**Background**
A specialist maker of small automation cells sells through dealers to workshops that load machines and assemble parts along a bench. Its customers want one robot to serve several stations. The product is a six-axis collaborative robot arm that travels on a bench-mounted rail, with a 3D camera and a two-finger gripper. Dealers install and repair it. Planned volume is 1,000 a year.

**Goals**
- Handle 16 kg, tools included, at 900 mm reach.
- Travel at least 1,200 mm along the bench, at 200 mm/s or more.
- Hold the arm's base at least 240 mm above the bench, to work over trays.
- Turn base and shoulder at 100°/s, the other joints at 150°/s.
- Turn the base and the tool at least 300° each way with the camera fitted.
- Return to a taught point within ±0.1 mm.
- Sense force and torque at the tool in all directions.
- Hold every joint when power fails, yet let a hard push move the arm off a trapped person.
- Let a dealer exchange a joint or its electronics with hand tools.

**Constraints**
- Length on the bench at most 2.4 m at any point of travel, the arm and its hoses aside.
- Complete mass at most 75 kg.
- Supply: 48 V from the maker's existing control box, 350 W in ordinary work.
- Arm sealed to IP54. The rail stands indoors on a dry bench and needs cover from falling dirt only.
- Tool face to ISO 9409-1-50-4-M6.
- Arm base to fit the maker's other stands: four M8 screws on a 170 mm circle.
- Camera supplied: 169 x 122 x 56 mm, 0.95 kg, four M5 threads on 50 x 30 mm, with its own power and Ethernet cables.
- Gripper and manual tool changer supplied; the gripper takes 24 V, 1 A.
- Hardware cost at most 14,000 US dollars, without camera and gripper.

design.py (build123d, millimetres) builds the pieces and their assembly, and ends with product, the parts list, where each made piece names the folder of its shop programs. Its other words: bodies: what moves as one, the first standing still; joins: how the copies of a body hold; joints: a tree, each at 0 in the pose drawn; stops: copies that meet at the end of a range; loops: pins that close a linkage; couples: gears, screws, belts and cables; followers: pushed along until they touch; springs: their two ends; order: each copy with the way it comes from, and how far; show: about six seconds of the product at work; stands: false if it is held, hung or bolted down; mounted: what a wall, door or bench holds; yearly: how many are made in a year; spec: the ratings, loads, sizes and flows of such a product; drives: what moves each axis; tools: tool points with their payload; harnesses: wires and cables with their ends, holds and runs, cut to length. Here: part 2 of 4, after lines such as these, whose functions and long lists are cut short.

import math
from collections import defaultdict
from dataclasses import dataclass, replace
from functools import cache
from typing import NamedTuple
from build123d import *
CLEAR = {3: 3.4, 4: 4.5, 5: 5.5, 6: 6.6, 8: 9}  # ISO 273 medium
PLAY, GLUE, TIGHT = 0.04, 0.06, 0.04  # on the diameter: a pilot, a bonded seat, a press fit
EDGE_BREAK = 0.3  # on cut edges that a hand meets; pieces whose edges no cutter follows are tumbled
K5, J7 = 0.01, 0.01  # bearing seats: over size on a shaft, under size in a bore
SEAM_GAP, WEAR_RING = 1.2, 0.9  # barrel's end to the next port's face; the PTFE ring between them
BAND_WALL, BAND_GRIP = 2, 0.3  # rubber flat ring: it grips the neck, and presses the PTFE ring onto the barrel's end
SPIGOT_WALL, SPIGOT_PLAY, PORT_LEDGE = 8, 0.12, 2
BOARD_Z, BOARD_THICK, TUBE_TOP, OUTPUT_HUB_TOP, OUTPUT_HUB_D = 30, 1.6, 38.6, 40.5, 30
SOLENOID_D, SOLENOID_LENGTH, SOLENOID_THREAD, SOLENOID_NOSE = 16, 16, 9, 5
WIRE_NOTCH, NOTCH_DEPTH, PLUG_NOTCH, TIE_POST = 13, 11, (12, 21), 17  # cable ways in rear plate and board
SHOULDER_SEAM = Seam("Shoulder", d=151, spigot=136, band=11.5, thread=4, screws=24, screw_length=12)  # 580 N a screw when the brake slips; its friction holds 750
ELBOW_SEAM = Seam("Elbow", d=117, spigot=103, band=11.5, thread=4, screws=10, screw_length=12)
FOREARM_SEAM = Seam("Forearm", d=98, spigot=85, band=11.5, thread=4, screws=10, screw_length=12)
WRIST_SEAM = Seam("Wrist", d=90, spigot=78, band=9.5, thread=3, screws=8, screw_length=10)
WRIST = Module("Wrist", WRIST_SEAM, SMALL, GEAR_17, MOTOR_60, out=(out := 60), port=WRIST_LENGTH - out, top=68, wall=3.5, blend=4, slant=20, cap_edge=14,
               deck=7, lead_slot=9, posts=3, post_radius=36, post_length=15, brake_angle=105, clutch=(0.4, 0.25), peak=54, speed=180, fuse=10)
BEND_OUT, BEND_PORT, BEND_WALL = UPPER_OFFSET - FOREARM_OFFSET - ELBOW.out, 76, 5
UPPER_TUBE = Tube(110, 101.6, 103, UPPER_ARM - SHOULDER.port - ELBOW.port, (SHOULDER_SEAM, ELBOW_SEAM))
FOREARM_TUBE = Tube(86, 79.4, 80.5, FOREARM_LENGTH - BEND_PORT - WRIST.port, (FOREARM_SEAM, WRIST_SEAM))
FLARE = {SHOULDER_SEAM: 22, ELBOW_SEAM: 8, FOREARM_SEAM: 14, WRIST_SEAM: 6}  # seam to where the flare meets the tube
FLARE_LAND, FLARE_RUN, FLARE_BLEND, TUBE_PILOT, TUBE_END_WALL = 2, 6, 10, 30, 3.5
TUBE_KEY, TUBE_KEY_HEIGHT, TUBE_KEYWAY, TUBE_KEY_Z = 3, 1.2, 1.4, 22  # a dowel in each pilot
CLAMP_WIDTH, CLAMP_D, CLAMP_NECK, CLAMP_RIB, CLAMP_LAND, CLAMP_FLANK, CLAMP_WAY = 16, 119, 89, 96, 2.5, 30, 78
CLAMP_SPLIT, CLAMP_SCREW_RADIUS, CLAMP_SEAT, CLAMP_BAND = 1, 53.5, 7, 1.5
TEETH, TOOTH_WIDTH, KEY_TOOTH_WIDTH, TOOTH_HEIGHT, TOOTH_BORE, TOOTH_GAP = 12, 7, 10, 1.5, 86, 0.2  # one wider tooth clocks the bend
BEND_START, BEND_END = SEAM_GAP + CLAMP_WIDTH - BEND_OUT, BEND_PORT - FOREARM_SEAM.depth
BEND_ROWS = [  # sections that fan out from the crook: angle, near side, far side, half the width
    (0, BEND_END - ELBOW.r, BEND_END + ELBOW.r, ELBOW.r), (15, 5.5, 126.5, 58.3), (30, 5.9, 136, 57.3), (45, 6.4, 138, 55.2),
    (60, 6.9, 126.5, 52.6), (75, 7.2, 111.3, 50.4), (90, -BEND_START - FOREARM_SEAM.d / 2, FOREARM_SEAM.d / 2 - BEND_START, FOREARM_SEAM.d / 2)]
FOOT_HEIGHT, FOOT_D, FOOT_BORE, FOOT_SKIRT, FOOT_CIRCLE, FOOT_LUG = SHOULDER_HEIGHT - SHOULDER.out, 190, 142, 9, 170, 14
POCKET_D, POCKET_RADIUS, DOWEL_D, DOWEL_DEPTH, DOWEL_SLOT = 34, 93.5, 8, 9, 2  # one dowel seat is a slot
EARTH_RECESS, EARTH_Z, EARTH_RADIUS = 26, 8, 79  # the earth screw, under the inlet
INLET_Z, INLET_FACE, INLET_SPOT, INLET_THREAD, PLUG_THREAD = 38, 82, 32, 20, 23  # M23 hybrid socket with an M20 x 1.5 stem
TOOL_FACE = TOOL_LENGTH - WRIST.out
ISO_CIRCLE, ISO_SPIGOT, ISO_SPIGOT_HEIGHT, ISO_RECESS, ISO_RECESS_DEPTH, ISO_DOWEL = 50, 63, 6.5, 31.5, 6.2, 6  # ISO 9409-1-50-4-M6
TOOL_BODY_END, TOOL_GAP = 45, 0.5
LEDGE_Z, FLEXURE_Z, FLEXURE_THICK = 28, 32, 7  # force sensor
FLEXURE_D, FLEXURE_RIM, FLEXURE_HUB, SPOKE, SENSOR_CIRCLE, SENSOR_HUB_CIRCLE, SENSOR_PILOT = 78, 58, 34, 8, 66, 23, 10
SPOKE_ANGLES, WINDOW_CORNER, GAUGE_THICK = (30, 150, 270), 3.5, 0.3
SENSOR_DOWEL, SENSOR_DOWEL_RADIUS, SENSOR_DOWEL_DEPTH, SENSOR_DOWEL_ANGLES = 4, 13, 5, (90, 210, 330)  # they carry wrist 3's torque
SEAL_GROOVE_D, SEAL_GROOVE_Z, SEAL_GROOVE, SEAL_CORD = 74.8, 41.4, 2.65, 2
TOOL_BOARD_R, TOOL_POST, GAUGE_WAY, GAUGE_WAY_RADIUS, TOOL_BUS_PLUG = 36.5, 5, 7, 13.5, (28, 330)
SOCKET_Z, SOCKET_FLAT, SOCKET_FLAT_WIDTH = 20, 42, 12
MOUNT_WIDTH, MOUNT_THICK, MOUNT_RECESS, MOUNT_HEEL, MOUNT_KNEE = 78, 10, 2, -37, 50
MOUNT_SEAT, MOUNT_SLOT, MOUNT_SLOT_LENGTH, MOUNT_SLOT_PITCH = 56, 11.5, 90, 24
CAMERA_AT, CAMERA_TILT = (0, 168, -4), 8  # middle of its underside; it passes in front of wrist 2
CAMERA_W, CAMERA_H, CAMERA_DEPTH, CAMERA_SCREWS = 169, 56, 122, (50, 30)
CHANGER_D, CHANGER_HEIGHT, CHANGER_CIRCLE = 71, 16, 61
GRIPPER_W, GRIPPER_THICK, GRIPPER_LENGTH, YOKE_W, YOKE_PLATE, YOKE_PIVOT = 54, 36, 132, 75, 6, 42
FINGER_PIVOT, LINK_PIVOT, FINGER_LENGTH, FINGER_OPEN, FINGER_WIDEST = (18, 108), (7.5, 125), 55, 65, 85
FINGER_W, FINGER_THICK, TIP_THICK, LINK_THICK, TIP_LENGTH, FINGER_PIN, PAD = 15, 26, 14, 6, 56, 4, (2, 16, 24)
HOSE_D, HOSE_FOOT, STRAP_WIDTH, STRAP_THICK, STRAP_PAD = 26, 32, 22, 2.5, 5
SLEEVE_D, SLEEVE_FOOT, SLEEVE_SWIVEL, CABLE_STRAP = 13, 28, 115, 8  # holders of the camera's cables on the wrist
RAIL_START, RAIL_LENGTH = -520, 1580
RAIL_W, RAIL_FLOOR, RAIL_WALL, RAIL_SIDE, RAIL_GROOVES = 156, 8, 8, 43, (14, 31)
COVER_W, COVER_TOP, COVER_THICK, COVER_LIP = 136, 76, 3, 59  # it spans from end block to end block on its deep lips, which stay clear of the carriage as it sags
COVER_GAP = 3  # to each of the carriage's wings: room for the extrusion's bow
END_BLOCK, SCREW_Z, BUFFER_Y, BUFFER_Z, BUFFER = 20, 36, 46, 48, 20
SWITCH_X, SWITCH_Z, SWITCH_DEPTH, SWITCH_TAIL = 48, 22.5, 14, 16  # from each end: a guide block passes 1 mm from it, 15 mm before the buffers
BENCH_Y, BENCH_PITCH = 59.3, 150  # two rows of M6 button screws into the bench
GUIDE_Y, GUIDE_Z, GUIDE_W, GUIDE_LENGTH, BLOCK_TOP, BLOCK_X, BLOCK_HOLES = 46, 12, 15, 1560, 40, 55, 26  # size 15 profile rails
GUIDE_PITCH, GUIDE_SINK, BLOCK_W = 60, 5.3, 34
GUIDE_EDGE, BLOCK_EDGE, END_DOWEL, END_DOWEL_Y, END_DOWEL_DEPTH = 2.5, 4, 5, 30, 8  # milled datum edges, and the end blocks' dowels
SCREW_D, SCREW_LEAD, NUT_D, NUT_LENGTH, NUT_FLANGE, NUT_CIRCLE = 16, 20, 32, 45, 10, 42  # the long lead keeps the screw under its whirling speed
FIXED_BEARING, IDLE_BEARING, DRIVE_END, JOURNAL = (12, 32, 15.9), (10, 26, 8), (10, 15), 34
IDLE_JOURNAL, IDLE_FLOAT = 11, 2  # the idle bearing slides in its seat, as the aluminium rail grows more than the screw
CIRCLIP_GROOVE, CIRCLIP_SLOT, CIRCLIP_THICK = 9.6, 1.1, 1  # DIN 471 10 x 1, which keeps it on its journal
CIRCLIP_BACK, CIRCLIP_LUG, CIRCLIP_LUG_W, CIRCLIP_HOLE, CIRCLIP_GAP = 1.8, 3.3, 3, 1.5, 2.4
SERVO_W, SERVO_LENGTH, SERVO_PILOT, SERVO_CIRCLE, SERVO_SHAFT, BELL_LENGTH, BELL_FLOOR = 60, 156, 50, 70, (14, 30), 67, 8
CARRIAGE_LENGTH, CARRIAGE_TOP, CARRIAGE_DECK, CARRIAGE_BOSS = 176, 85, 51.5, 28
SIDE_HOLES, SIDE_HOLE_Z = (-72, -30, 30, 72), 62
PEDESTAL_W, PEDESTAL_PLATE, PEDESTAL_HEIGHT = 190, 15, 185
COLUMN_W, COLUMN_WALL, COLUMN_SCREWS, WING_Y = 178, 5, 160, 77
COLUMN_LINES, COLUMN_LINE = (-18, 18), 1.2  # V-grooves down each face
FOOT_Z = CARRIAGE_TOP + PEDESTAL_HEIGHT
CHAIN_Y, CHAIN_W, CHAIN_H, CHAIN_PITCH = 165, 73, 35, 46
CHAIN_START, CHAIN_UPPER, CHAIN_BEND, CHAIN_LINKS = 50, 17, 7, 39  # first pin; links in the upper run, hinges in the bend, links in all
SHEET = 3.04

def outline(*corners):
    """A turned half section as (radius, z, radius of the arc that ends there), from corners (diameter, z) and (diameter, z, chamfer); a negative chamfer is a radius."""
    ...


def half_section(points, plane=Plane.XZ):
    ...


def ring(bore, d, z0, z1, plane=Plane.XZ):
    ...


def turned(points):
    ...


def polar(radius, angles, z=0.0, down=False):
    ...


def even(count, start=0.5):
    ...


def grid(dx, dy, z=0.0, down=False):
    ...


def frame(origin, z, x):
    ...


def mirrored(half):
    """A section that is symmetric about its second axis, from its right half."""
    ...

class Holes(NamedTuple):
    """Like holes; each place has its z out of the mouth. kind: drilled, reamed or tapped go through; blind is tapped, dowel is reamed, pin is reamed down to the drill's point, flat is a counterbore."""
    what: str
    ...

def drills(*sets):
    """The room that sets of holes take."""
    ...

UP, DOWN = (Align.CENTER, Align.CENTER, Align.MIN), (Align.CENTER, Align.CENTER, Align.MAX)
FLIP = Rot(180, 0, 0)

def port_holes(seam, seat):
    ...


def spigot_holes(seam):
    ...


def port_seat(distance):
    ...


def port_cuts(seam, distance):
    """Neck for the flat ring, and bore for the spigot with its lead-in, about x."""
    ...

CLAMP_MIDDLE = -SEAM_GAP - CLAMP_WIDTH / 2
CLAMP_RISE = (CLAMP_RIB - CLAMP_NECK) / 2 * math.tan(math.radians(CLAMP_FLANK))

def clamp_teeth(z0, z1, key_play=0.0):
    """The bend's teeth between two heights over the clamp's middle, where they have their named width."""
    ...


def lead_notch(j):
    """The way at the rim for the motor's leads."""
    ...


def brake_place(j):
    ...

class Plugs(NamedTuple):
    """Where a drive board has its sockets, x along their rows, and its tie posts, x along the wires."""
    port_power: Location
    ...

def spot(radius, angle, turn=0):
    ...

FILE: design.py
HUB_ANGLE = {"Shoulder": 170, "Elbow": 160, "Wrist": 205}  # a key reaches the output hub's screws from here
BRIDGE = Pos(-35, -17)  # over the heat sink
PLUGS = {"Shoulder": Plugs(spot(44, -50), spot(36, -28), spot(54, -18, -125), spot(48, 56), spot(46, 24), spot(26, 25, 25), spot(54, 135), BRIDGE),
         "Elbow": Plugs(spot(33, -68), spot(27, -34), spot(41, -23, -125), spot(34, 46), spot(39, 26), spot(24, 8, 45), spot(38, 128), BRIDGE),
         "Wrist": Plugs(spot(28.5, -80), spot(24, -56), spot(24.5, -26, -100), spot(28.7, 138), spot(31, 159), spot(24, 179, -55), spot(24, 66), spot(28, 216, 180) * Pos(0, -10))}


def make_drive_board(j):
    plugs = PLUGS[j.name]
    with BuildPart() as board:
        with BuildSketch():
            Circle(j.plate_r)
            Circle(j.shaft.tube / 2 + 0.6, mode=Mode.SUBTRACT)
            add(lead_notch(j), mode=Mode.SUBTRACT)
            with Locations((j.plate_r, 0)):  # the plugs from the port pass here
                RectangleRounded(2 * PLUG_NOTCH[0], PLUG_NOTCH[1], 3, mode=Mode.SUBTRACT)
            with Locations(brake_place(j)):
                Circle(SOLENOID_D / 2 + 0.6, mode=Mode.SUBTRACT)
            with Locations(*polar(j.post_radius, even(j.posts)), plugs.port_tie, plugs.shaft_tie):
                Circle(1.6, mode=Mode.SUBTRACT)
        extrude(amount=BOARD_THICK)
    return board.part


# ================================================================ tubes, elbow bend, clamp, foot
def tube_of(seam):
    return UPPER_TUBE if seam in UPPER_TUBE.ends else FOREARM_TUBE


def tube_key_hole(seam):
    return Holes("key", [Pos(tube_of(seam).socket / 2, 0, FLARE[seam] + FLARE_RUN + TUBE_KEY_Z) * Rot(0, 90, 0)], TUBE_KEY - 0.02, TUBE_END_WALL + 0.3, "reamed")


def tube_end_outline(seam):
    """z = 0 at the seam; the spigot points down. The epoxy on the pilot bears 1.5 MPa when the shoulder's brake slips."""
    tube = tube_of(seam)
    butt, bore = FLARE[seam] + FLARE_RUN, tube.socket - 2 * TUBE_END_WALL
    inside = [(bore, FLARE[seam] - 3, -FLARE_BLEND), (seam.bore, FLARE_LAND + 3)] if seam.bore > bore else [(bore, FLARE_LAND + 5), (seam.bore, 0)]
    return outline((seam.bore, -seam.depth, 0.5), (seam.spigot - SPIGOT_PLAY, -seam.depth, 0.5), (seam.spigot - SPIGOT_PLAY, -WEAR_RING), (seam.d - 1, -WEAR_RING, 0.3), (seam.d - 1, FLARE_LAND, -3),
                   (tube.d, FLARE[seam], -FLARE_BLEND), (tube.d, butt), (tube.socket - 2 * GLUE, butt), (tube.socket - 2 * GLUE, butt + TUBE_PILOT, 0.5), (bore, butt + TUBE_PILOT, 0.5), *inside)


def make_tube_end(seam):
    with BuildPart() as end:
        revolve(half_section(tube_end_outline(seam)), Axis.Z)
        add(drills(spigot_holes(seam), tube_key_hole(seam)), mode=Mode.SUBTRACT)
    return end.part


def tube_outline(tube):
    z0, z1, depth = FLARE[tube.ends[0]] + FLARE_RUN, tube.span - FLARE[tube.ends[1]] - FLARE_RUN, TUBE_PILOT + 1
    return outline((tube.socket, z0, 0.4), (tube.d, z0), (tube.d, z1), (tube.socket, z1, 0.4), (tube.socket, z1 - depth), (tube.bore, z1 - depth - 1), (tube.bore, z0 + depth + 1), (tube.socket, z0 + depth))


TIE_MOUNT, TUBE_LANES = (13, 6, 4.5), {"power": 20, "data": -20}


def make_tie_mount():
    with BuildPart() as mount:
        Box(*TIE_MOUNT, align=UP)
        with Locations((0, 0, 1.2)):
            Box(5, TIE_MOUNT[1], 2, align=UP, mode=Mode.SUBTRACT)
    return mount.part


def make_tube(tube):
    with BuildPart() as piece:
        revolve(half_section(tube_outline(tube)), Axis.Z)
        Box(tube.socket / 2 + TUBE_KEYWAY, TUBE_KEY + PLAY, tube.span, align=(Align.MIN, Align.CENTER, Align.MIN), mode=Mode.SUBTRACT)
    return piece.part


BEND_SEAT = Pos(0, 0, -BEND_OUT) * FLIP  # the elbow's output seam, in the bend


def bend_body(inset=0.0):
    """z runs along axis 3 away from the elbow, x along the forearm."""
    sections = []
    for angle, near, far, half in BEND_ROWS:
        plane = Plane(Pos(BEND_END, 0, BEND_START) * Rot(0, angle, 0) * Pos(-(near + far) / 2, 0, 0))
        oval = Edge.make_ellipse(round((far - near) / 2, 3) - inset, half - inset, plane)
        sections.append(Wire([oval.trim(k / 4, (k + 1) / 4) for k in range(4)]))
    return Solid.make_loft(sections)


def bend_room():
    with BuildPart() as room:
        add(bend_body(BEND_WALL))
        split(bisect_by=Plane.XY.offset(BEND_START + BEND_WALL + 1))
        split(bisect_by=Plane.YZ.offset(BEND_END - BEND_WALL), keep=Keep.BOTTOM)
        with Locations((0, 0, BEND_START + 2 * BEND_WALL)):
            Cylinder(CLAMP_WAY / 2, 45, align=DOWN)
        with Locations(Plane.YZ.offset(BEND_END - 2 * BEND_WALL)):
            Cylinder(FOREARM_SEAM.way / 2, 45, align=UP)
    return room.part


def bend_neck_outline(face):
    """The V-rib up to a face, in the frame of the elbow's seam."""
    root = -SEAM_GAP - CLAMP_WIDTH - 2
    return outline((0, root), (CLAMP_NECK, root), (CLAMP_NECK, CLAMP_MIDDLE - CLAMP_LAND - CLAMP_RISE), (CLAMP_RIB, CLAMP_MIDDLE - CLAMP_LAND), (CLAMP_RIB, face), (0, face))


TOOTH_ROOT, TOOTH_TIP = -TOOTH_HEIGHT / 2 - TOOTH_GAP, TOOTH_HEIGHT / 2 - TOOTH_GAP  # the teeth bear on their flanks only


def make_elbow_bend():
    with BuildPart() as teeth:
        add(clamp_teeth(TOOTH_ROOT, TOOTH_TIP))
        revolve(ring(TOOTH_BORE, CLAMP_RIB, TOOTH_ROOT, TOOTH_TIP), Axis.Z, mode=Mode.INTERSECT)
    with BuildPart() as bend:
        add(bend_body())
        with Locations(BEND_SEAT):
            add(turned(bend_neck_outline(CLAMP_MIDDLE + TOOTH_ROOT)))
        with Locations(BEND_SEAT * Pos(0, 0, CLAMP_MIDDLE)):
            add(teeth.part)
        with Locations(Plane.YZ.offset(BEND_END - 1)):
            Cylinder(FOREARM_SEAM.neck / 2, FOREARM_SEAM.band + 1, align=UP)
        add(bend_room(), mode=Mode.SUBTRACT)
        revolve(port_cuts(FOREARM_SEAM, BEND_PORT)[1], Axis.X, mode=Mode.SUBTRACT)
        add(drills(port_holes(FOREARM_SEAM, port_seat(BEND_PORT))), mode=Mode.SUBTRACT)
    return bend.part


def clamp_outline():
    """z = 0 in the clamp's middle."""
    half, bore, root, slope = CLAMP_WIDTH / 2 - 0.2, CLAMP_NECK + 2, CLAMP_RIB + 1, math.tan(math.radians(CLAMP_FLANK)) / 2
    wide, narrow = CLAMP_LAND + (CLAMP_RIB - bore) * slope, CLAMP_LAND + (CLAMP_RIB - root) * slope
    return outline((bore, -half), (CLAMP_D, -half, 0.5), (CLAMP_D, half, 0.5), (bore, half), (bore, wide), (root, narrow), (root, -narrow), (bore, -wide))


def clamp_holes():
    place = lambda side: [frame((side * CLAMP_SCREW_RADIUS, CLAMP_SPLIT / 2, 0), (0, -1, 0), (1, 0, 0))]
    return Holes("clamp screw", place(1), CLEAR[5], CLAMP_SEAT), Holes("clamp thread", place(-1), 5, 10, "blind")


def clamp_notch():
    with BuildSketch(Plane.ZX.offset(CLAMP_SEAT)) as notch:
        SlotCenterPoint((0, CLAMP_SCREW_RADIUS + 4), (0, CLAMP_SCREW_RADIUS), 9)
    return notch.sketch


def make_clamp_half():
    with BuildPart() as half:
        revolve(half_section(clamp_outline()), Axis.Z)
        split(bisect_by=Plane.XZ.offset(-CLAMP_SPLIT / 2), keep=Keep.BOTTOM)
        extrude(clamp_notch(), CLAMP_D / 2, mode=Mode.SUBTRACT)
        add(drills(*clamp_holes()), mode=Mode.SUBTRACT)
    return half.part


def clamp_band_outline():
    """Its lips close on the bend and on the wear ring."""
    half, outer, lip = CLAMP_WIDTH / 2, CLAMP_D + 2 * CLAMP_BAND, ELBOW_SEAM.d - 2 * BAND_GRIP
    return outline((lip, -half - 2), (outer, -half - 2, -1), (outer, half + 1, -1), (lip - 0.6, half + 1), (lip - 0.6, half), (CLAMP_D, half), (CLAMP_D, -half), (lip, -half))


def make_clamp_band():
    return turned(clamp_band_outline())


def foot_outline():
    s, floor = SHOULDER_SEAM, FOOT_HEIGHT - SHOULDER_SEAM.depth
    return outline((FOOT_BORE, 0, 1), (FOOT_D, 0, 0.5), (FOOT_D, FOOT_SKIRT, -20), (s.d, floor - 4, -15), (s.d, floor), (s.neck, floor), (s.neck, FOOT_HEIGHT - SEAM_GAP),
                   (s.spigot, FOOT_HEIGHT - SEAM_GAP, 0.4), (s.spigot, floor), (s.way, floor), (s.way, floor - 6), (FOOT_BORE, floor - 16))


INLET = frame((-INLET_FACE, 0, INLET_Z), (-1, 0, 0), (0, 1, 0))


EARTH = Pos(-EARTH_RADIUS, 0, EARTH_Z) * FLIP


def dowel_slot():
    with BuildSketch() as slot:
        with Locations((0, FOOT_CIRCLE / 2)):
            SlotCenterToCenter(DOWEL_SLOT, DOWEL_D + GLUE, rotation=90)
    return slot.sketch


def foot_holes():
    return (Holes("earth screw", [EARTH], 4, 9, "blind"), Holes("foot bolts", polar(FOOT_CIRCLE / 2, even(4), down=True), 8.5, FOOT_LUG), Holes("dowel seats", polar(FOOT_CIRCLE / 2, [270], down=True), DOWEL_D + 0.02, DOWEL_DEPTH, "dowel"),
            Holes("spot face", [INLET * Pos(0, 0, 10)], INLET_SPOT, 10, "flat"), Holes("base socket", [INLET], INLET_THREAD, 12, "tapped", fine=1.5), port_holes(SHOULDER_SEAM, Pos(0, 0, FOOT_HEIGHT)))


def make_foot():
    with BuildPart() as foot:
        revolve(half_section(foot_outline()), Axis.Z)
        with Locations(*polar(POCKET_RADIUS, even(4), FOOT_LUG)):
            Cylinder(POCKET_D / 2, FOOT_HEIGHT, align=UP, mode=Mode.SUBTRACT)
        with Locations((4 - EARTH_RADIUS, 0, 0)):
            Cylinder(EARTH_RECESS / 2, EARTH_Z, align=UP, mode=Mode.SUBTRACT)
        extrude(dowel_slot(), DOWEL_DEPTH, mode=Mode.SUBTRACT)
        add(drills(*foot_holes()), mode=Mode.SUBTRACT)
    return foot.part


def make_base_socket():
    with BuildPart() as socket:
        revolve(half_section(outline((0, -10), (INLET_THREAD, -10), (INLET_THREAD, 0), (PLUG_THREAD, 0), (PLUG_THREAD, 19), (0, 19))), Axis.Z)
        with BuildSketch():
            RegularPolygon(12.5, 6, major_radius=False)
        extrude(amount=5)
    return socket.part


BASE_PLUG = 70


def make_base_plug():
    return turned(outline((PLUG_THREAD, 7), (28, 7, 0.5), (28, 26), (25, 26), (25, 56), (16, BASE_PLUG), (0, BASE_PLUG), (0, 19), (PLUG_THREAD, 19)))


# ================================================================ tool flange with its force sensor
TOOL_SOCKET = frame((0, SOCKET_FLAT, SOCKET_Z), (0, 1, 0), (1, 0, 0))
TOOL_POSTS = polar(SENSOR_CIRCLE / 2 - 0.5, SPOKE_ANGLES, LEDGE_Z, down=True)


def tool_housing_outline():
    s = WRIST_SEAM
    return outline((s.spigot, SEAM_GAP, 0.4), (s.neck, SEAM_GAP), (s.neck, s.depth), (s.d, s.depth), (s.d, TOOL_BODY_END, 0.3), (FLEXURE_D, TOOL_BODY_END, 0.6), (FLEXURE_D, FLEXURE_Z),
                   (FLEXURE_RIM, FLEXURE_Z), (FLEXURE_RIM, LEDGE_Z), (s.way + 1, LEDGE_Z), (s.way + 1, s.depth), (s.spigot, s.depth))


def tool_housing_holes():
    return (Holes("sensor screws", polar(SENSOR_CIRCLE / 2, even(6, 0), LEDGE_Z, down=True), CLEAR[4], FLEXURE_Z - LEDGE_Z), Holes("board standoffs", TOOL_POSTS, 3, FLEXURE_Z - LEDGE_Z, "tapped"),
            Holes("tool socket", [TOOL_SOCKET], 8, 5, "tapped", fine=0.5), port_holes(WRIST_SEAM, FLIP))


def make_tool_housing():
    with BuildPart() as housing:
        revolve(half_section(tool_housing_outline()), Axis.Z)
        with BuildSketch(Plane.ZY):  # flat with bevelled flanks
            with Locations((SOCKET_Z, SOCKET_FLAT)):
                Polygon(*mirrored([(SOCKET_FLAT_WIDTH / 2, 0), (SOCKET_FLAT_WIDTH / 2 + 4, 4)]), align=None)
        extrude(amount=WRIST.r, both=True, mode=Mode.SUBTRACT)
        add(drills(*tool_housing_holes()), mode=Mode.SUBTRACT)
    return housing.part


def flexure_outline():
    return outline((SENSOR_PILOT, FLEXURE_Z), (FLEXURE_D - SPIGOT_PLAY, FLEXURE_Z, 0.5), (FLEXURE_D - SPIGOT_PLAY, FLEXURE_Z + FLEXURE_THICK, 0.5), (SENSOR_PILOT, FLEXURE_Z + FLEXURE_THICK, 0.5))


def flexure_windows():
    with BuildSketch(Plane.XY.offset(FLEXURE_Z)) as windows:
        Circle(FLEXURE_RIM / 2)
        Circle(FLEXURE_HUB / 2, mode=Mode.SUBTRACT)
        with Locations(*polar(FLEXURE_RIM / 2, SPOKE_ANGLES)):
            Rectangle(FLEXURE_RIM, SPOKE, mode=Mode.SUBTRACT)
        fillet([v for v in windows.vertices() if abs(v.Y) > 0.01], WINDOW_CORNER)
    return windows.sketch


def flexure_holes():
    return (Holes("rim threads", polar(SENSOR_CIRCLE / 2, even(6, 0), FLEXURE_Z, down=True), 4, FLEXURE_THICK, "tapped"),
            Holes("hub screws and room for the standoffs", polar(SENSOR_HUB_CIRCLE / 2, even(6, 0), FLEXURE_Z, down=True) + [Pos(0, 0, FLEXURE_Z - LEDGE_Z) * p for p in TOOL_POSTS], CLEAR[4], FLEXURE_THICK),
            Holes("hub dowels", polar(SENSOR_DOWEL_RADIUS, SENSOR_DOWEL_ANGLES, FLEXURE_Z, down=True), SENSOR_DOWEL + 0.01, FLEXURE_THICK, "reamed"))


def make_sensor_flexure():
    """Three gauged spokes carry the tool plate"""
    with BuildPart() as flexure:
        revolve(half_section(flexure_outline()), Axis.Z)
        extrude(flexure_windows(), FLEXURE_THICK, mode=Mode.SUBTRACT)
        add(drills(*flexure_holes()), mode=Mode.SUBTRACT)
    return flexure.part


def make_strain_gauge():
    with BuildPart() as gauge:
        Box(9, SPOKE - 1, GAUGE_THICK, align=UP)
    return gauge.part


def tool_plate_outline(groove=True):
    hub, back, neck, floor = FLEXURE_Z + FLEXURE_THICK, TOOL_BODY_END + TOOL_GAP, FLEXURE_D - 0.6, TOOL_FACE - ISO_RECESS_DEPTH
    seal = [(neck, SEAL_GROOVE_Z), (SEAL_GROOVE_D, SEAL_GROOVE_Z), (SEAL_GROOVE_D, SEAL_GROOVE_Z + SEAL_GROOVE), (neck, SEAL_GROOVE_Z + SEAL_GROOVE)] * groove
    return outline((0, hub - 3), (SENSOR_PILOT - PLAY, hub - 3, 0.5), (SENSOR_PILOT - PLAY, hub), (FLEXURE_HUB, hub), (FLEXURE_HUB, hub + 1), (neck, hub + 1, 0.4), *seal, (neck, back),
                   (WRIST_SEAM.d, back, EDGE_BREAK), (WRIST_SEAM.d, TOOL_FACE - ISO_SPIGOT_HEIGHT, 3.5), (ISO_SPIGOT - PLAY, TOOL_FACE - ISO_SPIGOT_HEIGHT), (ISO_SPIGOT - PLAY, TOOL_FACE, 1),
                   (ISO_RECESS, TOOL_FACE, 1), (ISO_RECESS, floor), (0, floor))


def tool_plate_holes():
    return (Holes("tool threads", polar(ISO_CIRCLE / 2, even(4), TOOL_FACE), 6, 10, "blind", sink=8.5), Holes("tool dowel", polar(ISO_CIRCLE / 2, [90], TOOL_FACE), ISO_DOWEL, ISO_RECESS_DEPTH, "dowel"),
            Holes("hub threads", polar(SENSOR_HUB_CIRCLE / 2, even(6, 0), FLEXURE_Z + FLEXURE_THICK, down=True), 4, 6.5, "blind"),
            Holes("hub dowels", polar(SENSOR_DOWEL_RADIUS, SENSOR_DOWEL_ANGLES, FLEXURE_Z + FLEXURE_THICK, down=True), SENSOR_DOWEL - 0.02, SENSOR_DOWEL_DEPTH, "dowel"))


def make_tool_plate():
    with BuildPart() as plate:
        revolve(half_section(tool_plate_outline()), Axis.Z)
        add(drills(*tool_plate_holes()), mode=Mode.SUBTRACT)
    return plate.part


def make_sensor_seal():
    with BuildPart() as seal:
        Torus((SEAL_GROOVE_D + SEAL_CORD) / 2, SEAL_CORD / 2)
    return seal.part


def make_tool_socket():
    """M8, eight poles (IEC 61076-2-104)."""
    return turned(outline((0, -5), (8, -5), (8, 0), (11, 0), (11, 2, 0.4), (8, 2), (8, 9), (0, 9)))


TOOL_PLUG = (18, 16)  # where its cable leaves: sideways, and above the socket's flat


def make_tool_plug():
    with BuildPart() as plug:
        revolve(half_section(outline((8, 3), (10.5, 3), (10.5, TOOL_PLUG[1] + 5, -2), (0, TOOL_PLUG[1] + 5), (0, 9), (8, 9))), Axis.Z)
        with Locations(frame((0, 0, TOOL_PLUG[1]), (1, 0, 0), (0, 1, 0))):
            Cylinder(3.8, TOOL_PLUG[0], align=UP)
    return plug.part


# ================================================================ camera, changer, gripper, hose holders
CAMERA = Pos(CAMERA_AT) * Rot(CAMERA_TILT, 0, 0)


def camera_bracket_section():
    """(y, z): a leg on the tool face, a strut, and the seat under the camera."""
    seat = lambda y, z: tuple((CAMERA * Pos(0, y, z)).position)[1:]
    return [(MOUNT_HEEL, -MOUNT_RECESS), (MOUNT_KNEE, -MOUNT_RECESS), seat(-MOUNT_THICK, MOUNT_SEAT / 2 - 5), seat(-MOUNT_THICK, -MOUNT_SEAT / 2), seat(0, -MOUNT_SEAT / 2), seat(0, MOUNT_SEAT / 2 + 3),
            (MOUNT_KNEE + 3, MOUNT_THICK), (MOUNT_HEEL, MOUNT_THICK)]


def camera_screws(y):
    return [frame((0, y, 0), (0, -1, 0), (1, 0, 0)) * p for p in grid(*CAMERA_SCREWS)]


def camera_bracket_holes():
    return (Holes("tool screws", polar(ISO_CIRCLE / 2, even(4), down=True), CLEAR[6], MOUNT_THICK), Holes("dowel", polar(ISO_CIRCLE / 2, [90], down=True), ISO_DOWEL + 0.02, MOUNT_THICK, "reamed"),
            Holes("camera screws", [CAMERA * p * FLIP for p in camera_screws(0)], CLEAR[5], MOUNT_THICK))


def camera_bracket_slots():
    with BuildSketch(Plane.XY.offset(MOUNT_THICK)) as slots:
        with Locations((0, MOUNT_KNEE - 5 + MOUNT_SLOT_LENGTH / 2)), GridLocations(MOUNT_SLOT_PITCH, 0, 3, 1):
            SlotOverall(MOUNT_SLOT_LENGTH, MOUNT_SLOT, rotation=90)
    return slots.sketch


def make_camera_bracket():
    with BuildPart() as bracket:
        with BuildSketch(Plane.YZ):
            Polygon(*camera_bracket_section(), align=None)
        extrude(amount=MOUNT_WIDTH / 2, both=True)
        Cylinder(ISO_SPIGOT / 2, MOUNT_RECESS, align=DOWN, mode=Mode.SUBTRACT)
        Cylinder(ISO_RECESS / 2, MOUNT_THICK, align=UP, mode=Mode.SUBTRACT)
        extrude(camera_bracket_slots(), 2 * MOUNT_THICK, both=True, mode=Mode.SUBTRACT)
        add(drills(*camera_bracket_holes()), mode=Mode.SUBTRACT)
    return bracket.part


CAMERA_THREADS = Holes("camera threads", camera_screws(0), 5, 8, "tapped")
CAMERA_SOCKETS = {name: frame((x, CAMERA_H / 2, -CAMERA_DEPTH / 2), (0, 0, -1), (1, 0, 0)) for name, x in (("power", -55), ("data", -25))}  # M12 A and M12 X


def make_camera():
    """Structured-light camera; it looks along +z, and has curved cooling ribs on top."""
    with BuildPart() as camera:
        Box(CAMERA_W, CAMERA_H, CAMERA_DEPTH, align=(Align.CENTER, Align.MIN, Align.CENTER))
        fillet(camera.edges().filter_by(Axis.Z), 16)
        fillet(camera.edges().group_by(Axis.Z)[0] + camera.edges().group_by(Axis.Z)[-1], 5)
        with BuildSketch(Plane.XZ.offset(-CAMERA_H)):
            with Locations((-60, 0)):
                for radius in range(130, 10, -9):
                    Circle(radius)
                    Circle(radius - 4.5, mode=Mode.SUBTRACT)
            RectangleRounded(104, 98, 10, mode=Mode.INTERSECT)
        extrude(amount=3, mode=Mode.SUBTRACT)
        with BuildSketch(Plane.XY.offset(CAMERA_DEPTH / 2)):  # windows of projector and lens
            with Locations((0, CAMERA_H / 2)), GridLocations(108, 0, 2, 1):
                RectangleRounded(40, 34, 9)
        extrude(amount=-2, mode=Mode.SUBTRACT)
        with Locations(*CAMERA_SOCKETS.values()):
            Cylinder(8, 4, align=UP)
        add(drills(CAMERA_THREADS), mode=Mode.SUBTRACT)
    return camera.part


CHANGER_ANGLES = (65, 115, 245, 295)
CHANGER_THREADS = Holes("gripper threads", polar(CHANGER_CIRCLE / 2, CHANGER_ANGLES, CHANGER_HEIGHT), 4, 8, "tapped")


def make_tool_changer():
    with BuildPart() as changer:
        revolve(half_section(outline((0, -3), (ISO_RECESS - PLAY, -3, 0.5), (ISO_RECESS - PLAY, 0), (CHANGER_D, 0, 1.5), (CHANGER_D, CHANGER_HEIGHT, 1), (0, CHANGER_HEIGHT))), Axis.Z)
        with Locations((CHANGER_D / 2, 0, CHANGER_HEIGHT / 2)):
            Box(8, 18, 8)
        with Locations(*polar(ISO_CIRCLE / 2, even(4), CHANGER_HEIGHT)):
            CounterBoreHole(CLEAR[6] / 2, 5.5, 9)
        with Locations(*polar(ISO_CIRCLE / 2, [90])):
            Cylinder(ISO_DOWEL / 2 + 0.01, 5, align=UP, mode=Mode.SUBTRACT)
        add(drills(CHANGER_THREADS), mode=Mode.SUBTRACT)
    return changer.part

def make_gripper_case():
    with BuildPart() as case:
        with BuildSketch(Plane.XZ) as side:
            Polygon(*mirrored([(GRIPPER_W / 2, 18), (GRIPPER_W / 2, 85), (GRIPPER_W / 2 + 5, FINGER_PIVOT[1] + 3), (14, GRIPPER_LENGTH)]), align=None)
            fillet(side.vertices(), 9)
        extrude(amount=GRIPPER_THICK / 2, both=True)
        fillet(case.edges().group_by(Axis.Y)[0] + case.edges().group_by(Axis.Y)[-1], 4)
        with Locations((0, 0, FINGER_PIVOT[1] - FINGER_PIVOT[0])):  # mouth for the fingers
            Box(YOKE_W, FINGER_THICK + 0.2, GRIPPER_LENGTH, align=UP, mode=Mode.SUBTRACT)
        with Locations(*[(side * x, 0, z) for side in (-1, 1) for x, z in (FINGER_PIVOT, LINK_PIVOT)]):
            Cylinder(FINGER_PIN / 2, FINGER_THICK + 1, rotation=(90, 0, 0))
        Cylinder(CHANGER_D / 2, YOKE_PLATE, align=UP)
        for x in (GRIPPER_W / 2 - 1, -YOKE_W / 2):  # cheeks of the tilting yoke
            with BuildSketch(Plane.YZ.offset(x)):
                with Locations((0, YOKE_PIVOT)):
                    Circle(17)
                Polygon(*mirrored([(11, 1), (14, YOKE_PIVOT)]), align=None)
            extrude(amount=(YOKE_W - GRIPPER_W) / 2 + 1)
        with Locations(*polar(CHANGER_CIRCLE / 2, CHANGER_ANGLES)):
            Cylinder(CLEAR[4] / 2, YOKE_PLATE, align=UP, mode=Mode.SUBTRACT)
    return case.part


def finger_bar(width):
    with BuildSketch(Plane.XZ) as bar:
        SlotCenterPoint((0, FINGER_LENGTH / 2), (0, 0), width)
        with Locations((0, 0), (0, FINGER_LENGTH)):
            Circle(FINGER_PIN / 2 + 0.03, mode=Mode.SUBTRACT)
    return bar.sketch


def make_gripper_finger():
    """A channel that runs beside the parallel link; a gear sector at its root ties it to the other finger."""
    with BuildPart() as finger:
        extrude(finger_bar(FINGER_W), FINGER_THICK / 2, both=True)
        with BuildSketch(Plane.XZ):
            Polygon((0, 0), *[tuple(p.position)[:2] for p in polar(2 * FINGER_PIVOT[0], (180, 180 + FINGER_WIDEST))], align=None)
            Circle(FINGER_PIVOT[0] - 0.2, mode=Mode.INTERSECT)
            Circle(FINGER_PIN, mode=Mode.SUBTRACT)
        extrude(amount=FINGER_THICK / 2, both=True)
        Box(2 * FINGER_W, TIP_THICK + 0.2, 3 * FINGER_LENGTH, mode=Mode.SUBTRACT)
        with Locations((FINGER_W / 4, 0, 4)):
            Box(FINGER_W / 2, FINGER_THICK, FINGER_LENGTH - 14, align=UP)
    return finger.part


def make_gripper_link():
    with BuildPart() as link:
        extrude(finger_bar(8), LINK_THICK / 2, both=True)
    return link.part


def make_gripper_tip():
    """Its origin is the finger's outer pin; the pad faces -x."""
    dx, dz = LINK_PIVOT[0] - FINGER_PIVOT[0], LINK_PIVOT[1] - FINGER_PIVOT[1]
    face = PAD[0] - FINGER_PIVOT[0]
    with BuildPart() as tip:
        with BuildSketch(Plane.XZ) as side:
            Polygon((5, -6), (5, 18), (face + 7, TIP_LENGTH), (face, TIP_LENGTH), (face, dz - 3), (-4, -6), align=None)
            fillet(side.vertices(), 2)
        extrude(amount=TIP_THICK / 2, both=True)
        with Locations((0, 0, dz + 6)):
            Box(50, LINK_THICK + 0.2, 40, align=DOWN, mode=Mode.SUBTRACT)
        Cylinder(FINGER_PIN / 2, FINGER_THICK, rotation=(90, 0, 0))
        with Locations((dx, 0, dz)):
            Cylinder(FINGER_PIN / 2, TIP_THICK, rotation=(90, 0, 0))
        with Locations((face - PAD[0] / 2, 0, TIP_LENGTH - 2)):
            Box(*PAD, align=DOWN)
    return tip.part


def hose_strap(d, width):
    with BuildPart() as strap:
        with BuildSketch():
            Circle(d / 2 + STRAP_THICK)
            with Locations(*polar(d / 2, (0, 200))):  # pad under the ring, and buckle
                Rectangle(2 * STRAP_PAD, 24)
            Circle(d / 2, mode=Mode.SUBTRACT)
        extrude(amount=width / 2, both=True)
    return strap.part


def make_upper_hose_strap():
    return hose_strap(UPPER_TUBE.d, STRAP_WIDTH)


def make_elbow_hose_strap():
    return hose_strap(ELBOW_SEAM.d, ELBOW_SEAM.band - 1.5)


def make_forearm_hose_strap():
    return hose_strap(FOREARM_TUBE.d, STRAP_WIDTH)


def make_wrist_cable_strap():
    with BuildPart() as strap:
        with BuildSketch():
            Circle(WRIST.r + STRAP_THICK / 2)
            with Locations((WRIST.r, 0)):
                Rectangle(2 * STRAP_PAD, CABLE_STRAP)
            Circle(WRIST.r, mode=Mode.SUBTRACT)
        extrude(amount=CABLE_STRAP / 2, both=True)
        with Locations((WRIST.r + STRAP_PAD / 2, 0)):  # a tie passes under the saddle either way
            Box(2, CABLE_STRAP, 5.5, mode=Mode.SUBTRACT)
            Box(2, 5.5, CABLE_STRAP, mode=Mode.SUBTRACT)
    return strap.part


def holder_ring(d, foot, width):
    with BuildPart() as holder:
        with BuildSketch():
            Circle(d / 2 + 3)
            Rectangle(foot, d - 6, align=(Align.MAX, Align.CENTER))
            Circle(d / 2, mode=Mode.SUBTRACT)
        extrude(amount=width / 2, both=True)
    return holder.part


def make_hose_ring():
    return holder_ring(HOSE_D, HOSE_FOOT, STRAP_WIDTH)


def make_cable_ring():
    """Keeps the sleeve clear of the tool plug, which turns under it, and points the last loop away from the gripper."""
    return holder_ring(SLEEVE_D, SLEEVE_FOOT, CABLE_STRAP)


# ================================================================ rail and pedestal; sections are (y, z)
RAIL_END, RAIL_MIDDLE, COVER_UNDER = RAIL_START + RAIL_LENGTH, RAIL_START + RAIL_LENGTH / 2, COVER_TOP - COVER_THICK
COVER_SECTION = mirrored([(COVER_W / 2 - COVER_THICK, COVER_UNDER), (COVER_W / 2 - COVER_THICK, COVER_LIP + EDGE_BREAK), (COVER_W / 2 - COVER_THICK + EDGE_BREAK, COVER_LIP),
                          (COVER_W / 2 - EDGE_BREAK, COVER_LIP), (COVER_W / 2, COVER_LIP + EDGE_BREAK), (COVER_W / 2, COVER_TOP - 2), (COVER_W / 2 - 2, COVER_TOP)])
END_SCREWS = [(side * y, z) for side in (-1, 1) for y, z in ((RAIL_W / 2 - 7, 22.5), (GUIDE_Y, GUIDE_Z / 2))]
END_DOWELS = [(side * END_DOWEL_Y, GUIDE_Z / 2) for side in (-1, 1)]
GUIDE_SCREWS = list(range((GUIDE_PITCH - GUIDE_LENGTH) // 2, GUIDE_LENGTH // 2, GUIDE_PITCH))
SWITCH_SEATS = [frame((side * (RAIL_LENGTH / 2 - SWITCH_X), RAIL_W / 2, SWITCH_Z), (0, 1, 0), (side, 0, 0)) for side in (-1, 1)]
COVER_SCREW_Y, BELL_CIRCLE, NUT_ANGLES = 30, 41, (30, 150, 210, 330)
WING_SCREWS = [Pos(x, side * WING_Y) for side in (-1, 1) for x in (-BLOCK_X, 0, BLOCK_X)]


def rail_section(stock=0.0):
    """Each guide lies on a milled seat, against a milled edge."""
    side, edge, outer = RAIL_W / 2, GUIDE_Y - GUIDE_W / 2, GUIDE_Y + GUIDE_W / 2 + 0.5
    seat = [(outer, GUIDE_Z), (outer, GUIDE_Z + stock)] * bool(stock) + [(edge + stock, GUIDE_Z + stock), (edge + stock, GUIDE_Z + GUIDE_EDGE), (edge - 4, GUIDE_Z + GUIDE_EDGE), (edge - 4, GUIDE_Z)]
    return mirrored([(side, 0), *[(side - deep, z + dz) for z in RAIL_GROOVES for deep, dz in ((0, -2.5), (3, -2.5), (3, 2.5), (0, 2.5))], (side, RAIL_SIDE - 2), (side - 2, RAIL_SIDE),
                     (side - RAIL_WALL, RAIL_SIDE), (side - RAIL_WALL, 29), (side - 13, 27), (side - 13, GUIDE_Z), *seat, (GUIDE_Y - 22, GUIDE_Z), (GUIDE_Y - 26, RAIL_FLOOR)])


def carriage_section(stock=0.0):
    """The guide blocks' seats are milled; the far pair lies against a milled edge."""
    seat, edge, foot = BLOCK_TOP - stock, GUIDE_Y - BLOCK_W / 2 + stock, BLOCK_TOP - BLOCK_EDGE
    first, _, *rest = mirrored([(CARRIAGE_BOSS, 15), (CARRIAGE_BOSS, seat), (COVER_W / 2, seat), (COVER_W / 2, RAIL_SIDE + 2), (PEDESTAL_W / 2, RAIL_SIDE + 2), (PEDESTAL_W / 2, CARRIAGE_TOP),
                                (COVER_W / 2 + COVER_GAP, CARRIAGE_TOP), (COVER_W / 2 + COVER_GAP, CARRIAGE_DECK), (CARRIAGE_BOSS, CARRIAGE_DECK), (CARRIAGE_BOSS - 6, CARRIAGE_DECK + 6)])
    return [first, (CARRIAGE_BOSS, foot - 1), (edge, foot), (edge, seat), *rest]


def along_rail(x, y=0.0, z=SCREW_Z, way=1):
    return frame((x, y, z), (way, 0, 0), (0, way, 0))


def rail_body_holes():
    return (Holes("guide screws", [Pos(x, side * GUIDE_Y, GUIDE_Z) for side in (-1, 1) for x in GUIDE_SCREWS], 4, GUIDE_Z, "tapped"),
            Holes("bench bolts", [Pos(x, side * BENCH_Y, GUIDE_Z) for side in (-1, 1) for x in range(GUIDE_SCREWS[0], GUIDE_LENGTH // 2, BENCH_PITCH)], CLEAR[6], GUIDE_Z),
            Holes("limit switches", SWITCH_SEATS, 8, SWITCH_DEPTH, "tapped", fine=1),
            Holes("end block screws", [along_rail(way * RAIL_LENGTH / 2, y, z, way) for way in (-1, 1) for y, z in END_SCREWS], 5, 13, "blind"),
            Holes("end block dowels", [along_rail(way * RAIL_LENGTH / 2, y, z, way) for way in (-1, 1) for y, z in END_DOWELS], END_DOWEL - 0.02, END_DOWEL_DEPTH, "pin"))


def profile(section, length, *holes):
    with BuildPart() as piece:
        with BuildSketch(Plane.YZ):
            Polygon(*section, align=None)
        extrude(amount=length / 2, both=True)
        add(drills(*holes), mode=Mode.SUBTRACT)
    return piece.part


def make_rail_body():
    return profile(rail_section(), RAIL_LENGTH, *rail_body_holes())


def rail_cover_holes():
    return Holes("cover screws", grid(RAIL_LENGTH + END_BLOCK, 2 * COVER_SCREW_Y, COVER_TOP), CLEAR[4], COVER_THICK)


def make_rail_cover():
    return profile(COVER_SECTION, RAIL_LENGTH + 2 * END_BLOCK, rail_cover_holes())


def end_block_plan():
    """x across the rail and y up, from the screw's axis; z = 0 lies on the rail body's end."""
    with BuildSketch() as plan:
        inside = COVER_W / 2 - COVER_THICK - 0.5
        Polygon(*mirrored([(RAIL_W / 2, -SCREW_Z), (RAIL_W / 2, RAIL_SIDE - SCREW_Z), (inside, COVER_LIP - 3 - SCREW_Z), (inside, COVER_UNDER - SCREW_Z)]), align=None)
        fillet(plan.vertices().group_by(Axis.Y)[1] + plan.vertices().group_by(Axis.Y)[2], 7)
    return plan.sketch


BUFFER_SEATS = [Pos(side * BUFFER_Y, BUFFER_Z - SCREW_Z) for side in (-1, 1)]


def end_block_holes(bell):
    top = Pos(0, 0, END_BLOCK)
    return (Holes("body screws", [top * Pos(y, z - SCREW_Z) for y, z in END_SCREWS], CLEAR[5], END_BLOCK), Holes("buffers", [top * p for p in BUFFER_SEATS], 6, END_BLOCK, "tapped"),
            Holes("dowels", [top * Pos(y, z - SCREW_Z) for y, z in END_DOWELS], END_DOWEL + 0.02, END_BLOCK, "reamed"),
            *[Holes("motor bell", polar(BELL_CIRCLE / 2, even(4, 0), END_BLOCK), 4, 10, "blind")] * bell,
            Holes("cover screws", [frame((side * COVER_SCREW_Y, COVER_UNDER - SCREW_Z, END_BLOCK / 2), (0, 1, 0), (1, 0, 0)) for side in (-1, 1)], 4, 9, "blind"))


BELL_GAP, BELL_PILOT = 0.4, 1.7  # the fixed bearing stands proud: it centres the bell, which clamps it and stays clear of the coated block
BEARING_LEDGE = END_BLOCK + BELL_GAP + BELL_PILOT - FIXED_BEARING[2]


def bearing_seat(bearing, fixed):
    """Diameter and depth: the fixed bearing is pressed onto its ledge, and the idle one slides clear of it."""
    depth = END_BLOCK - BEARING_LEDGE
    return (bearing[1] - J7, depth) if fixed else (bearing[1] + PLAY / 2, depth + IDLE_FLOAT)


def end_block(bearing, bell):
    seat, depth = bearing_seat(bearing, fixed=bell)
    with BuildPart() as block:
        extrude(end_block_plan(), END_BLOCK)
        with Locations((0, 0, END_BLOCK)):
            CounterBoreHole(bearing[1] / 2 - 2.5, seat / 2, depth)
        add(drills(*end_block_holes(bell)), mode=Mode.SUBTRACT)
    return block.part


def make_drive_end_block():
    return end_block(FIXED_BEARING, True)


def make_idle_end_block():
    return end_block(IDLE_BEARING, False)


def motor_bell_holes():
    return Holes("bell screws", polar(BELL_CIRCLE / 2, even(4, 0), down=True), CLEAR[4], BELL_FLOOR), Holes("motor screws", polar(SERVO_CIRCLE / 2, even(4), BELL_LENGTH), 5, 11, "blind")


BELL_W, BELL_HOLE, KEY_WINDOW, KEY_WINDOW_Y, KEY_WINDOW_Z = 63.5, 26, 8, 10, (27, 47)


def make_motor_bell():
    """Its floor clamps the fixed bearing; two windows let a key reach the coupling's clamp screws."""
    with BuildPart() as bell:
        Box(BELL_W, BELL_W, BELL_LENGTH, align=UP)
        with Locations((0, 0, BELL_LENGTH)):
            CounterBoreHole(BELL_HOLE / 2, SERVO_PILOT / 2, BELL_LENGTH - BELL_FLOOR)
        Cylinder((FIXED_BEARING[1] + PLAY / 2) / 2, BELL_PILOT, align=UP, mode=Mode.SUBTRACT)
        add(drills(*motor_bell_holes(), bell_window()), mode=Mode.SUBTRACT)
    return bell.part


def bell_window():
    return Holes("key windows", [frame((-BELL_W / 2, KEY_WINDOW_Y, z), (-1, 0, 0), (0, 1, 0)) for z in KEY_WINDOW_Z], KEY_WINDOW, 13)


SERVO_FLANGE, SERVO_SEAM, SERVO_BOSS, SERVO_SOCKETS = 7, 116, 6, (60, 98, 134)


def make_rail_servo():
    """60 mm flange; z = 0 on its face, the shaft points to -z."""
    with BuildPart() as servo:
        with BuildSketch():
            RectangleRounded(SERVO_W, SERVO_W, 4)
        extrude(amount=SERVO_FLANGE)
        with Locations(*polar(SERVO_CIRCLE / 2, even(4))):
            Hole(CLEAR[5] / 2)
        for less, z0, z1 in ((0, SERVO_FLANGE, SERVO_SEAM), (3, SERVO_SEAM, SERVO_SEAM + 2), (0, SERVO_SEAM + 2, SERVO_LENGTH - SERVO_BOSS)):
            with BuildSketch(Plane.XY.offset(z0)) as body:
                Rectangle(SERVO_W - less, SERVO_W - less)
                chamfer(body.vertices(), 17)
            extrude(amount=z1 - z0)
        Cylinder((SERVO_PILOT - PLAY) / 2, 3, align=DOWN)
        revolve(half_section(outline((0, SERVO_SEAM), (42, SERVO_SEAM), (42, SERVO_LENGTH, -3), (0, SERVO_LENGTH))), Axis.Z)  # encoder cover
        with Locations(*[(0, SERVO_W / 2, z) for z in SERVO_SOCKETS]):
            Box(22, 24, 18)
        Cylinder(SERVO_SHAFT[0] / 2 + 0.05, 80, mode=Mode.SUBTRACT)
    return servo.part


def make_rail_servo_shaft():
    return turned(outline((0, -SERVO_SHAFT[1]), (SERVO_SHAFT[0], -SERVO_SHAFT[1], 0.5), (SERVO_SHAFT[0], 39.9), (0, 39.9)))


def make_ball_screw():
    """z = 0 at the rail body's motor end, +z toward the motor"""
    far, end = -RAIL_LENGTH - BEARING_LEDGE, BEARING_LEDGE + JOURNAL
    seat, clip = IDLE_BEARING[0] + K5, far - IDLE_BEARING[2]
    return turned(outline((0, far - IDLE_JOURNAL), (seat, far - IDLE_JOURNAL, 0.5), (seat, clip - CIRCLIP_SLOT), (CIRCLIP_GROOVE, clip - CIRCLIP_SLOT), (CIRCLIP_GROOVE, clip), (seat, clip),
                          (seat, far), (SCREW_D - 1.5, far), (SCREW_D, far + 2), (SCREW_D, BEARING_LEDGE), (FIXED_BEARING[0], BEARING_LEDGE),
                          (FIXED_BEARING[0], end), (DRIVE_END[0], end), (DRIVE_END[0], end + DRIVE_END[1], 0.5), (0, end + DRIVE_END[1])))


def make_idle_circlip():
    inner, across = CIRCLIP_GROOVE / 2, (CIRCLIP_GAP + CIRCLIP_LUG_W) / 2
    outer = inner + CIRCLIP_LUG
    with BuildPart() as clip:
        with BuildSketch() as plan:
            with Locations((0, 0.2 * CIRCLIP_BACK)):
                Circle(inner + 0.8 * CIRCLIP_BACK)  # off centre: the ring thins toward its lugs
            with Locations((-across, -0.6 * inner), (across, -0.6 * inner)):
                Rectangle(CIRCLIP_LUG_W, outer, align=(Align.CENTER, Align.MAX))
            Circle(outer, mode=Mode.INTERSECT)
            Circle(inner, mode=Mode.SUBTRACT)
            Rectangle(CIRCLIP_GAP, 2 * outer, align=(Align.CENTER, Align.MAX), mode=Mode.SUBTRACT)
            fillet(plan.vertices(), 0.15 * CIRCLIP_BACK)
            down = math.sqrt((outer - CIRCLIP_HOLE) ** 2 - across ** 2)
            with Locations((-across, -down), (across, -down)):
                Circle(CIRCLIP_HOLE / 2, mode=Mode.SUBTRACT)  # for the pliers
        extrude(amount=CIRCLIP_THICK)
    return clip.part


def make_ball_nut():
    with BuildPart() as nut:
        with BuildSketch():
            Circle(26.5)
            Rectangle(53, 38, mode=Mode.INTERSECT)
            with Locations(*polar(NUT_CIRCLE / 2, NUT_ANGLES)):
                Circle(CLEAR[4] / 2, mode=Mode.SUBTRACT)
        extrude(amount=NUT_FLANGE)
        Cylinder((NUT_D - PLAY) / 2, NUT_LENGTH - NUT_FLANGE, align=DOWN)
        Hole(SCREW_D / 2 + 0.05)
    return nut.part


def make_lock_nut():
    with BuildPart() as nut:
        with BuildSketch(Plane.XY.offset(1)):
            RegularPolygon(9, 6, major_radius=False)
        extrude(amount=13)
        Cylinder(8.5, 1, align=UP)
        Hole(FIXED_BEARING[0] / 2)
    return nut.part


def make_coupling():
    """z = 0 at the screw's end"""
    return turned(outline((DRIVE_END[0], -13), (30, -13, 0.5), (30, -3), (25, -3), (25, 6), (30, 6), (30, 17, 0.5), (SERVO_SHAFT[0], 17), (SERVO_SHAFT[0], 1), (DRIVE_END[0], 1)))


def guide_section(play=0.0):
    half = GUIDE_W / 2 + play
    return mirrored([(half, 0), (half, 6 + play), (half - 2, 8 + play), (half - 2, 10 - play), (half, 12 - play), (half, GUIDE_W + play)])


def make_guide_rail():
    places = [Pos(x, 0, GUIDE_W) for x in GUIDE_SCREWS]
    return profile(guide_section(), GUIDE_LENGTH, Holes("heads", places, 7.5, GUIDE_SINK), Holes("screws", [p * Pos(0, 0, -GUIDE_SINK) for p in places], CLEAR[4], GUIDE_W))


BLOCK_THREADS = Holes("carriage threads", grid(BLOCK_HOLES, BLOCK_HOLES, BLOCK_TOP - GUIDE_Z), 4, 5, "tapped")


def make_guide_block():
    with BuildPart() as block:
        with Locations((0, 0, 4.3)):
            Box(39.4, BLOCK_W, BLOCK_TOP - GUIDE_Z - 4.3, align=UP)
            Box(61.4, BLOCK_W - 1, BLOCK_TOP - GUIDE_Z - 5.3, align=UP)
        with BuildSketch(Plane.YZ):
            Polygon(*guide_section(0.04), align=None)
        extrude(amount=40, both=True, mode=Mode.SUBTRACT)
        add(drills(BLOCK_THREADS), mode=Mode.SUBTRACT)
    return block.part


def make_buffer():
    return turned(outline((0, -BUFFER), (BUFFER, -BUFFER, -1.5), (BUFFER, 0), (6, 0), (6, 18), (0, 18)))


def make_limit_switch():
    with BuildPart() as switch:
        revolve(ring(0, 8, -SWITCH_DEPTH, SWITCH_TAIL), Axis.Z)
        with BuildSketch():
            RegularPolygon(6.5, 6, major_radius=False)
        extrude(amount=4)
    return switch.part


NUT_SEAT = along_rail(-CARRIAGE_LENGTH / 2, way=-1)


def carriage_holes():
    return (Holes("guide block screws", [b * p for b in grid(2 * BLOCK_X, 2 * GUIDE_Y) for p in grid(BLOCK_HOLES, BLOCK_HOLES, CARRIAGE_DECK)], CLEAR[4], CARRIAGE_DECK - BLOCK_TOP),
            Holes("pedestal screws", [Pos(0, 0, CARRIAGE_TOP) * p for p in WING_SCREWS], 6, 17, "blind"),
            Holes("nut screws", [NUT_SEAT * p for p in polar(NUT_CIRCLE / 2, NUT_ANGLES)], 4, 12, "blind"),
            Holes("side threads", [frame((x, side * PEDESTAL_W / 2, SIDE_HOLE_Z), (0, side, 0), (1, 0, 0)) for side in (-1, 1) for x in SIDE_HOLES], 6, 9, "blind"))


def make_carriage():
    with BuildPart() as carriage:
        add(profile(carriage_section(), CARRIAGE_LENGTH, *carriage_holes()))
        with Locations(NUT_SEAT):
            CounterBoreHole(NUT_D / 2 - 1, NUT_D / 2, NUT_LENGTH - NUT_FLANGE + 2)
    return carriage.part


def pedestal_plan():
    with BuildSketch() as plan:
        RectangleRounded(PEDESTAL_W, PEDESTAL_W, 4)
    return plan.sketch


HEAD_SINK = 8.5


def pedestal_plate_holes(top):
    """Both plates have their outer face up."""
    corners = lambda z: grid(COLUMN_SCREWS, COLUMN_SCREWS, z)
    own = ([Holes("foot bolts", polar(FOOT_CIRCLE / 2, even(4), PEDESTAL_PLATE), 8, PEDESTAL_PLATE, "tapped"), Holes("dowels", polar(FOOT_CIRCLE / 2, even(2), PEDESTAL_PLATE), DOWEL_D - 0.02, DOWEL_DEPTH - 1, "dowel")]
           if top else [Holes("carriage screws", [Pos(0, 0, PEDESTAL_PLATE) * p for p in WING_SCREWS], CLEAR[6], PEDESTAL_PLATE)])
    return Holes("screw heads", corners(PEDESTAL_PLATE), 14, HEAD_SINK, "flat"), Holes("column screws", corners(PEDESTAL_PLATE - HEAD_SINK), CLEAR[8], PEDESTAL_PLATE - HEAD_SINK), *own


SHELF_THREADS = Holes("chain bracket", [frame((x, PEDESTAL_W / 2, PEDESTAL_PLATE / 2), (0, 1, 0), (1, 0, 0)) for x in (-50, 50)], 5, 11, "blind")


def make_pedestal_top():
    with BuildPart() as plate:
        extrude(pedestal_plan(), PEDESTAL_PLATE)
        chamfer(plate.edges().filter_by(Plane.XY), EDGE_BREAK)
        add(drills(*pedestal_plate_holes(True), SHELF_THREADS), mode=Mode.SUBTRACT)
    return plate.part


def make_pedestal_base():
    with BuildPart() as plate:
        extrude(pedestal_plan(), PEDESTAL_PLATE)
        chamfer(plate.edges().filter_by(Plane.XY), EDGE_BREAK)
        add(drills(*pedestal_plate_holes(False)), mode=Mode.SUBTRACT)
    return plate.part


COLUMN_HEIGHT = PEDESTAL_HEIGHT - 2 * PEDESTAL_PLATE


def octagon(half, corner):
    return mirrored([(half - corner, -half), (half, corner - half), (half, half - corner), (half - corner, half)])


COLUMN_FACE = [(0, 2 - COLUMN_W / 2), *[(-COLUMN_LINE * (not k), y + k * COLUMN_LINE) for y in COLUMN_LINES for k in (-1, 0, 1)], (0, COLUMN_W / 2 - 2)]
COLUMN_OUTSIDE = [tuple(round(v, 3) for v in (face * Pos(corner)).position)[:2] for face in polar(COLUMN_W / 2, even(4, 0)) for corner in COLUMN_FACE]
COLUMN_INSIDE = octagon(COLUMN_W / 2 - COLUMN_WALL, 19)


def column_holes():
    return Holes("plate screws", grid(COLUMN_SCREWS, COLUMN_SCREWS, COLUMN_HEIGHT) + grid(COLUMN_SCREWS, COLUMN_SCREWS, down=True), 8, 21, "blind")


def make_pedestal_column():
    with BuildPart() as column:
        with BuildSketch():
            Polygon(*COLUMN_OUTSIDE, align=None)
            Polygon(*COLUMN_INSIDE, align=None, mode=Mode.SUBTRACT)
        extrude(amount=COLUMN_HEIGHT)
        add(drills(column_holes()), mode=Mode.SUBTRACT)
    return column.part


def gauge_nets(k):
    """A rosette's leads: its supply, and the outputs of its bending and its shear bridge."""
    return "+3V3", f"BP{k}", f"BN{k}", f"SP{k}", f"SN{k}", "GND"


def make_tool_board():
    """Its parts face the wrist; a notch clears the socket, and the gauges' leads come through three holes"""
    with BuildPart() as board:
        with BuildSketch():
            Circle(TOOL_BOARD_R)
            with Locations(*[(p.position.X, -p.position.Y) for p in TOOL_POSTS]):
                Circle(1.6, mode=Mode.SUBTRACT)
            with Locations((0, -TOOL_BOARD_R)):
                RectangleRounded(13, 12, 2, mode=Mode.SUBTRACT)
            with Locations(*polar(GAUGE_WAY_RADIUS, [-angle for angle in SPOKE_ANGLES])):
                Circle(GAUGE_WAY / 2, mode=Mode.SUBTRACT)
        extrude(amount=BOARD_THICK)
    return board.part


CHAIN_CHEEK, CHAIN_BAR, CHAIN_PIN, CHAIN_PLAY, CHAIN_FOOT, CHAIN_COMB, SHELF_W = 3.8, 4, 10, 0.3, 64, 9, 190
CHAIN_TURN = 180 / CHAIN_BEND
SHELF = CHAIN_PITCH / math.tan(math.radians(CHAIN_TURN / 2))  # the chain's upper run lies on it
CHAIN_BRIDGE = Pos(-CHAIN_FOOT - 6, 0, CHAIN_BAR + 3 - CHAIN_H / 2)
CHAIN_SCREWS = [Pos(-35, y) for y in (-23, 23)]
SHELF_EDGE, HOSE_TIE = 272, Pos(-37, 253, SHELF) * Rot(0, 0, 25)  # where the hose starts


def chain_cheeks(outer, hinges):
    """A pair of side plates, one pitch long: the inner pair has the pins, the outer pair their holes."""
    y = CHAIN_W / 2 - CHAIN_CHEEK / 2 - (0 if outer else CHAIN_CHEEK + CHAIN_PLAY)
    with BuildPart() as cheek:
        with BuildSketch(Plane.XZ.offset(y)):
            SlotCenterPoint((CHAIN_PITCH / 2, 0), (0, 0), CHAIN_H)
        extrude(amount=CHAIN_CHEEK / 2, both=True)
        with Locations(*[Plane.XZ.offset(y) * Pos(x, 0) for x in hinges]):
            Hole(CHAIN_PIN / 2 + CHAIN_PLAY) if outer else Cylinder(CHAIN_PIN / 2, CHAIN_W / 2 - y, align=UP)
    return [cheek.part, FLIP * cheek.part], 2 * y


def chain_link(outer):
    cheeks, width = chain_cheeks(outer, (0, CHAIN_PITCH))
    with BuildPart() as link:
        add(cheeks)
        with Locations(*[(CHAIN_PITCH / 2, 0, side * (CHAIN_H - CHAIN_BAR) / 2) for side in (-1, 1)]):
            Box(16, width, CHAIN_BAR)
    return link.part


def make_chain_outer_link():
    return chain_link(True)


def make_chain_inner_link():
    return chain_link(False)


def make_chain_end():
    cheeks, width = chain_cheeks(False, [CHAIN_PITCH])
    with BuildPart() as end:
        with Locations((-CHAIN_PITCH, 0, 0)):
            add(cheeks)
        with Locations((-CHAIN_FOOT, 0, -CHAIN_H / 2)):
            Box(CHAIN_FOOT - CHAIN_PITCH / 2, width, CHAIN_BAR, align=(Align.MIN, Align.CENTER, Align.MIN))
        with Locations(*CHAIN_SCREWS):
            Hole(CLEAR[5] / 2)
        with Locations(CHAIN_BRIDGE):  # raised bridge with slots for the cable ties
            Box(18, width, CHAIN_BAR, align=DOWN)
            with GridLocations(0, CHAIN_COMB, 1, 6):
                Box(9, 4, CHAIN_H, mode=Mode.SUBTRACT)
    return end.part


def chain_bracket_holes():
    return (Holes("chain screws", [Pos(CHAIN_START, CHAIN_Y, SHELF) * p for p in CHAIN_SCREWS], CLEAR[5], SHEET),
            Holes("pedestal screws", [Pos(0, SHEET, FOOT_Z - PEDESTAL_PLATE) * p for p in SHELF_THREADS.places], CLEAR[5], SHEET),
            Holes("hose tie", [HOSE_TIE * Pos(0, y) for y in (-9, 9)], CLEAR[5], SHEET))
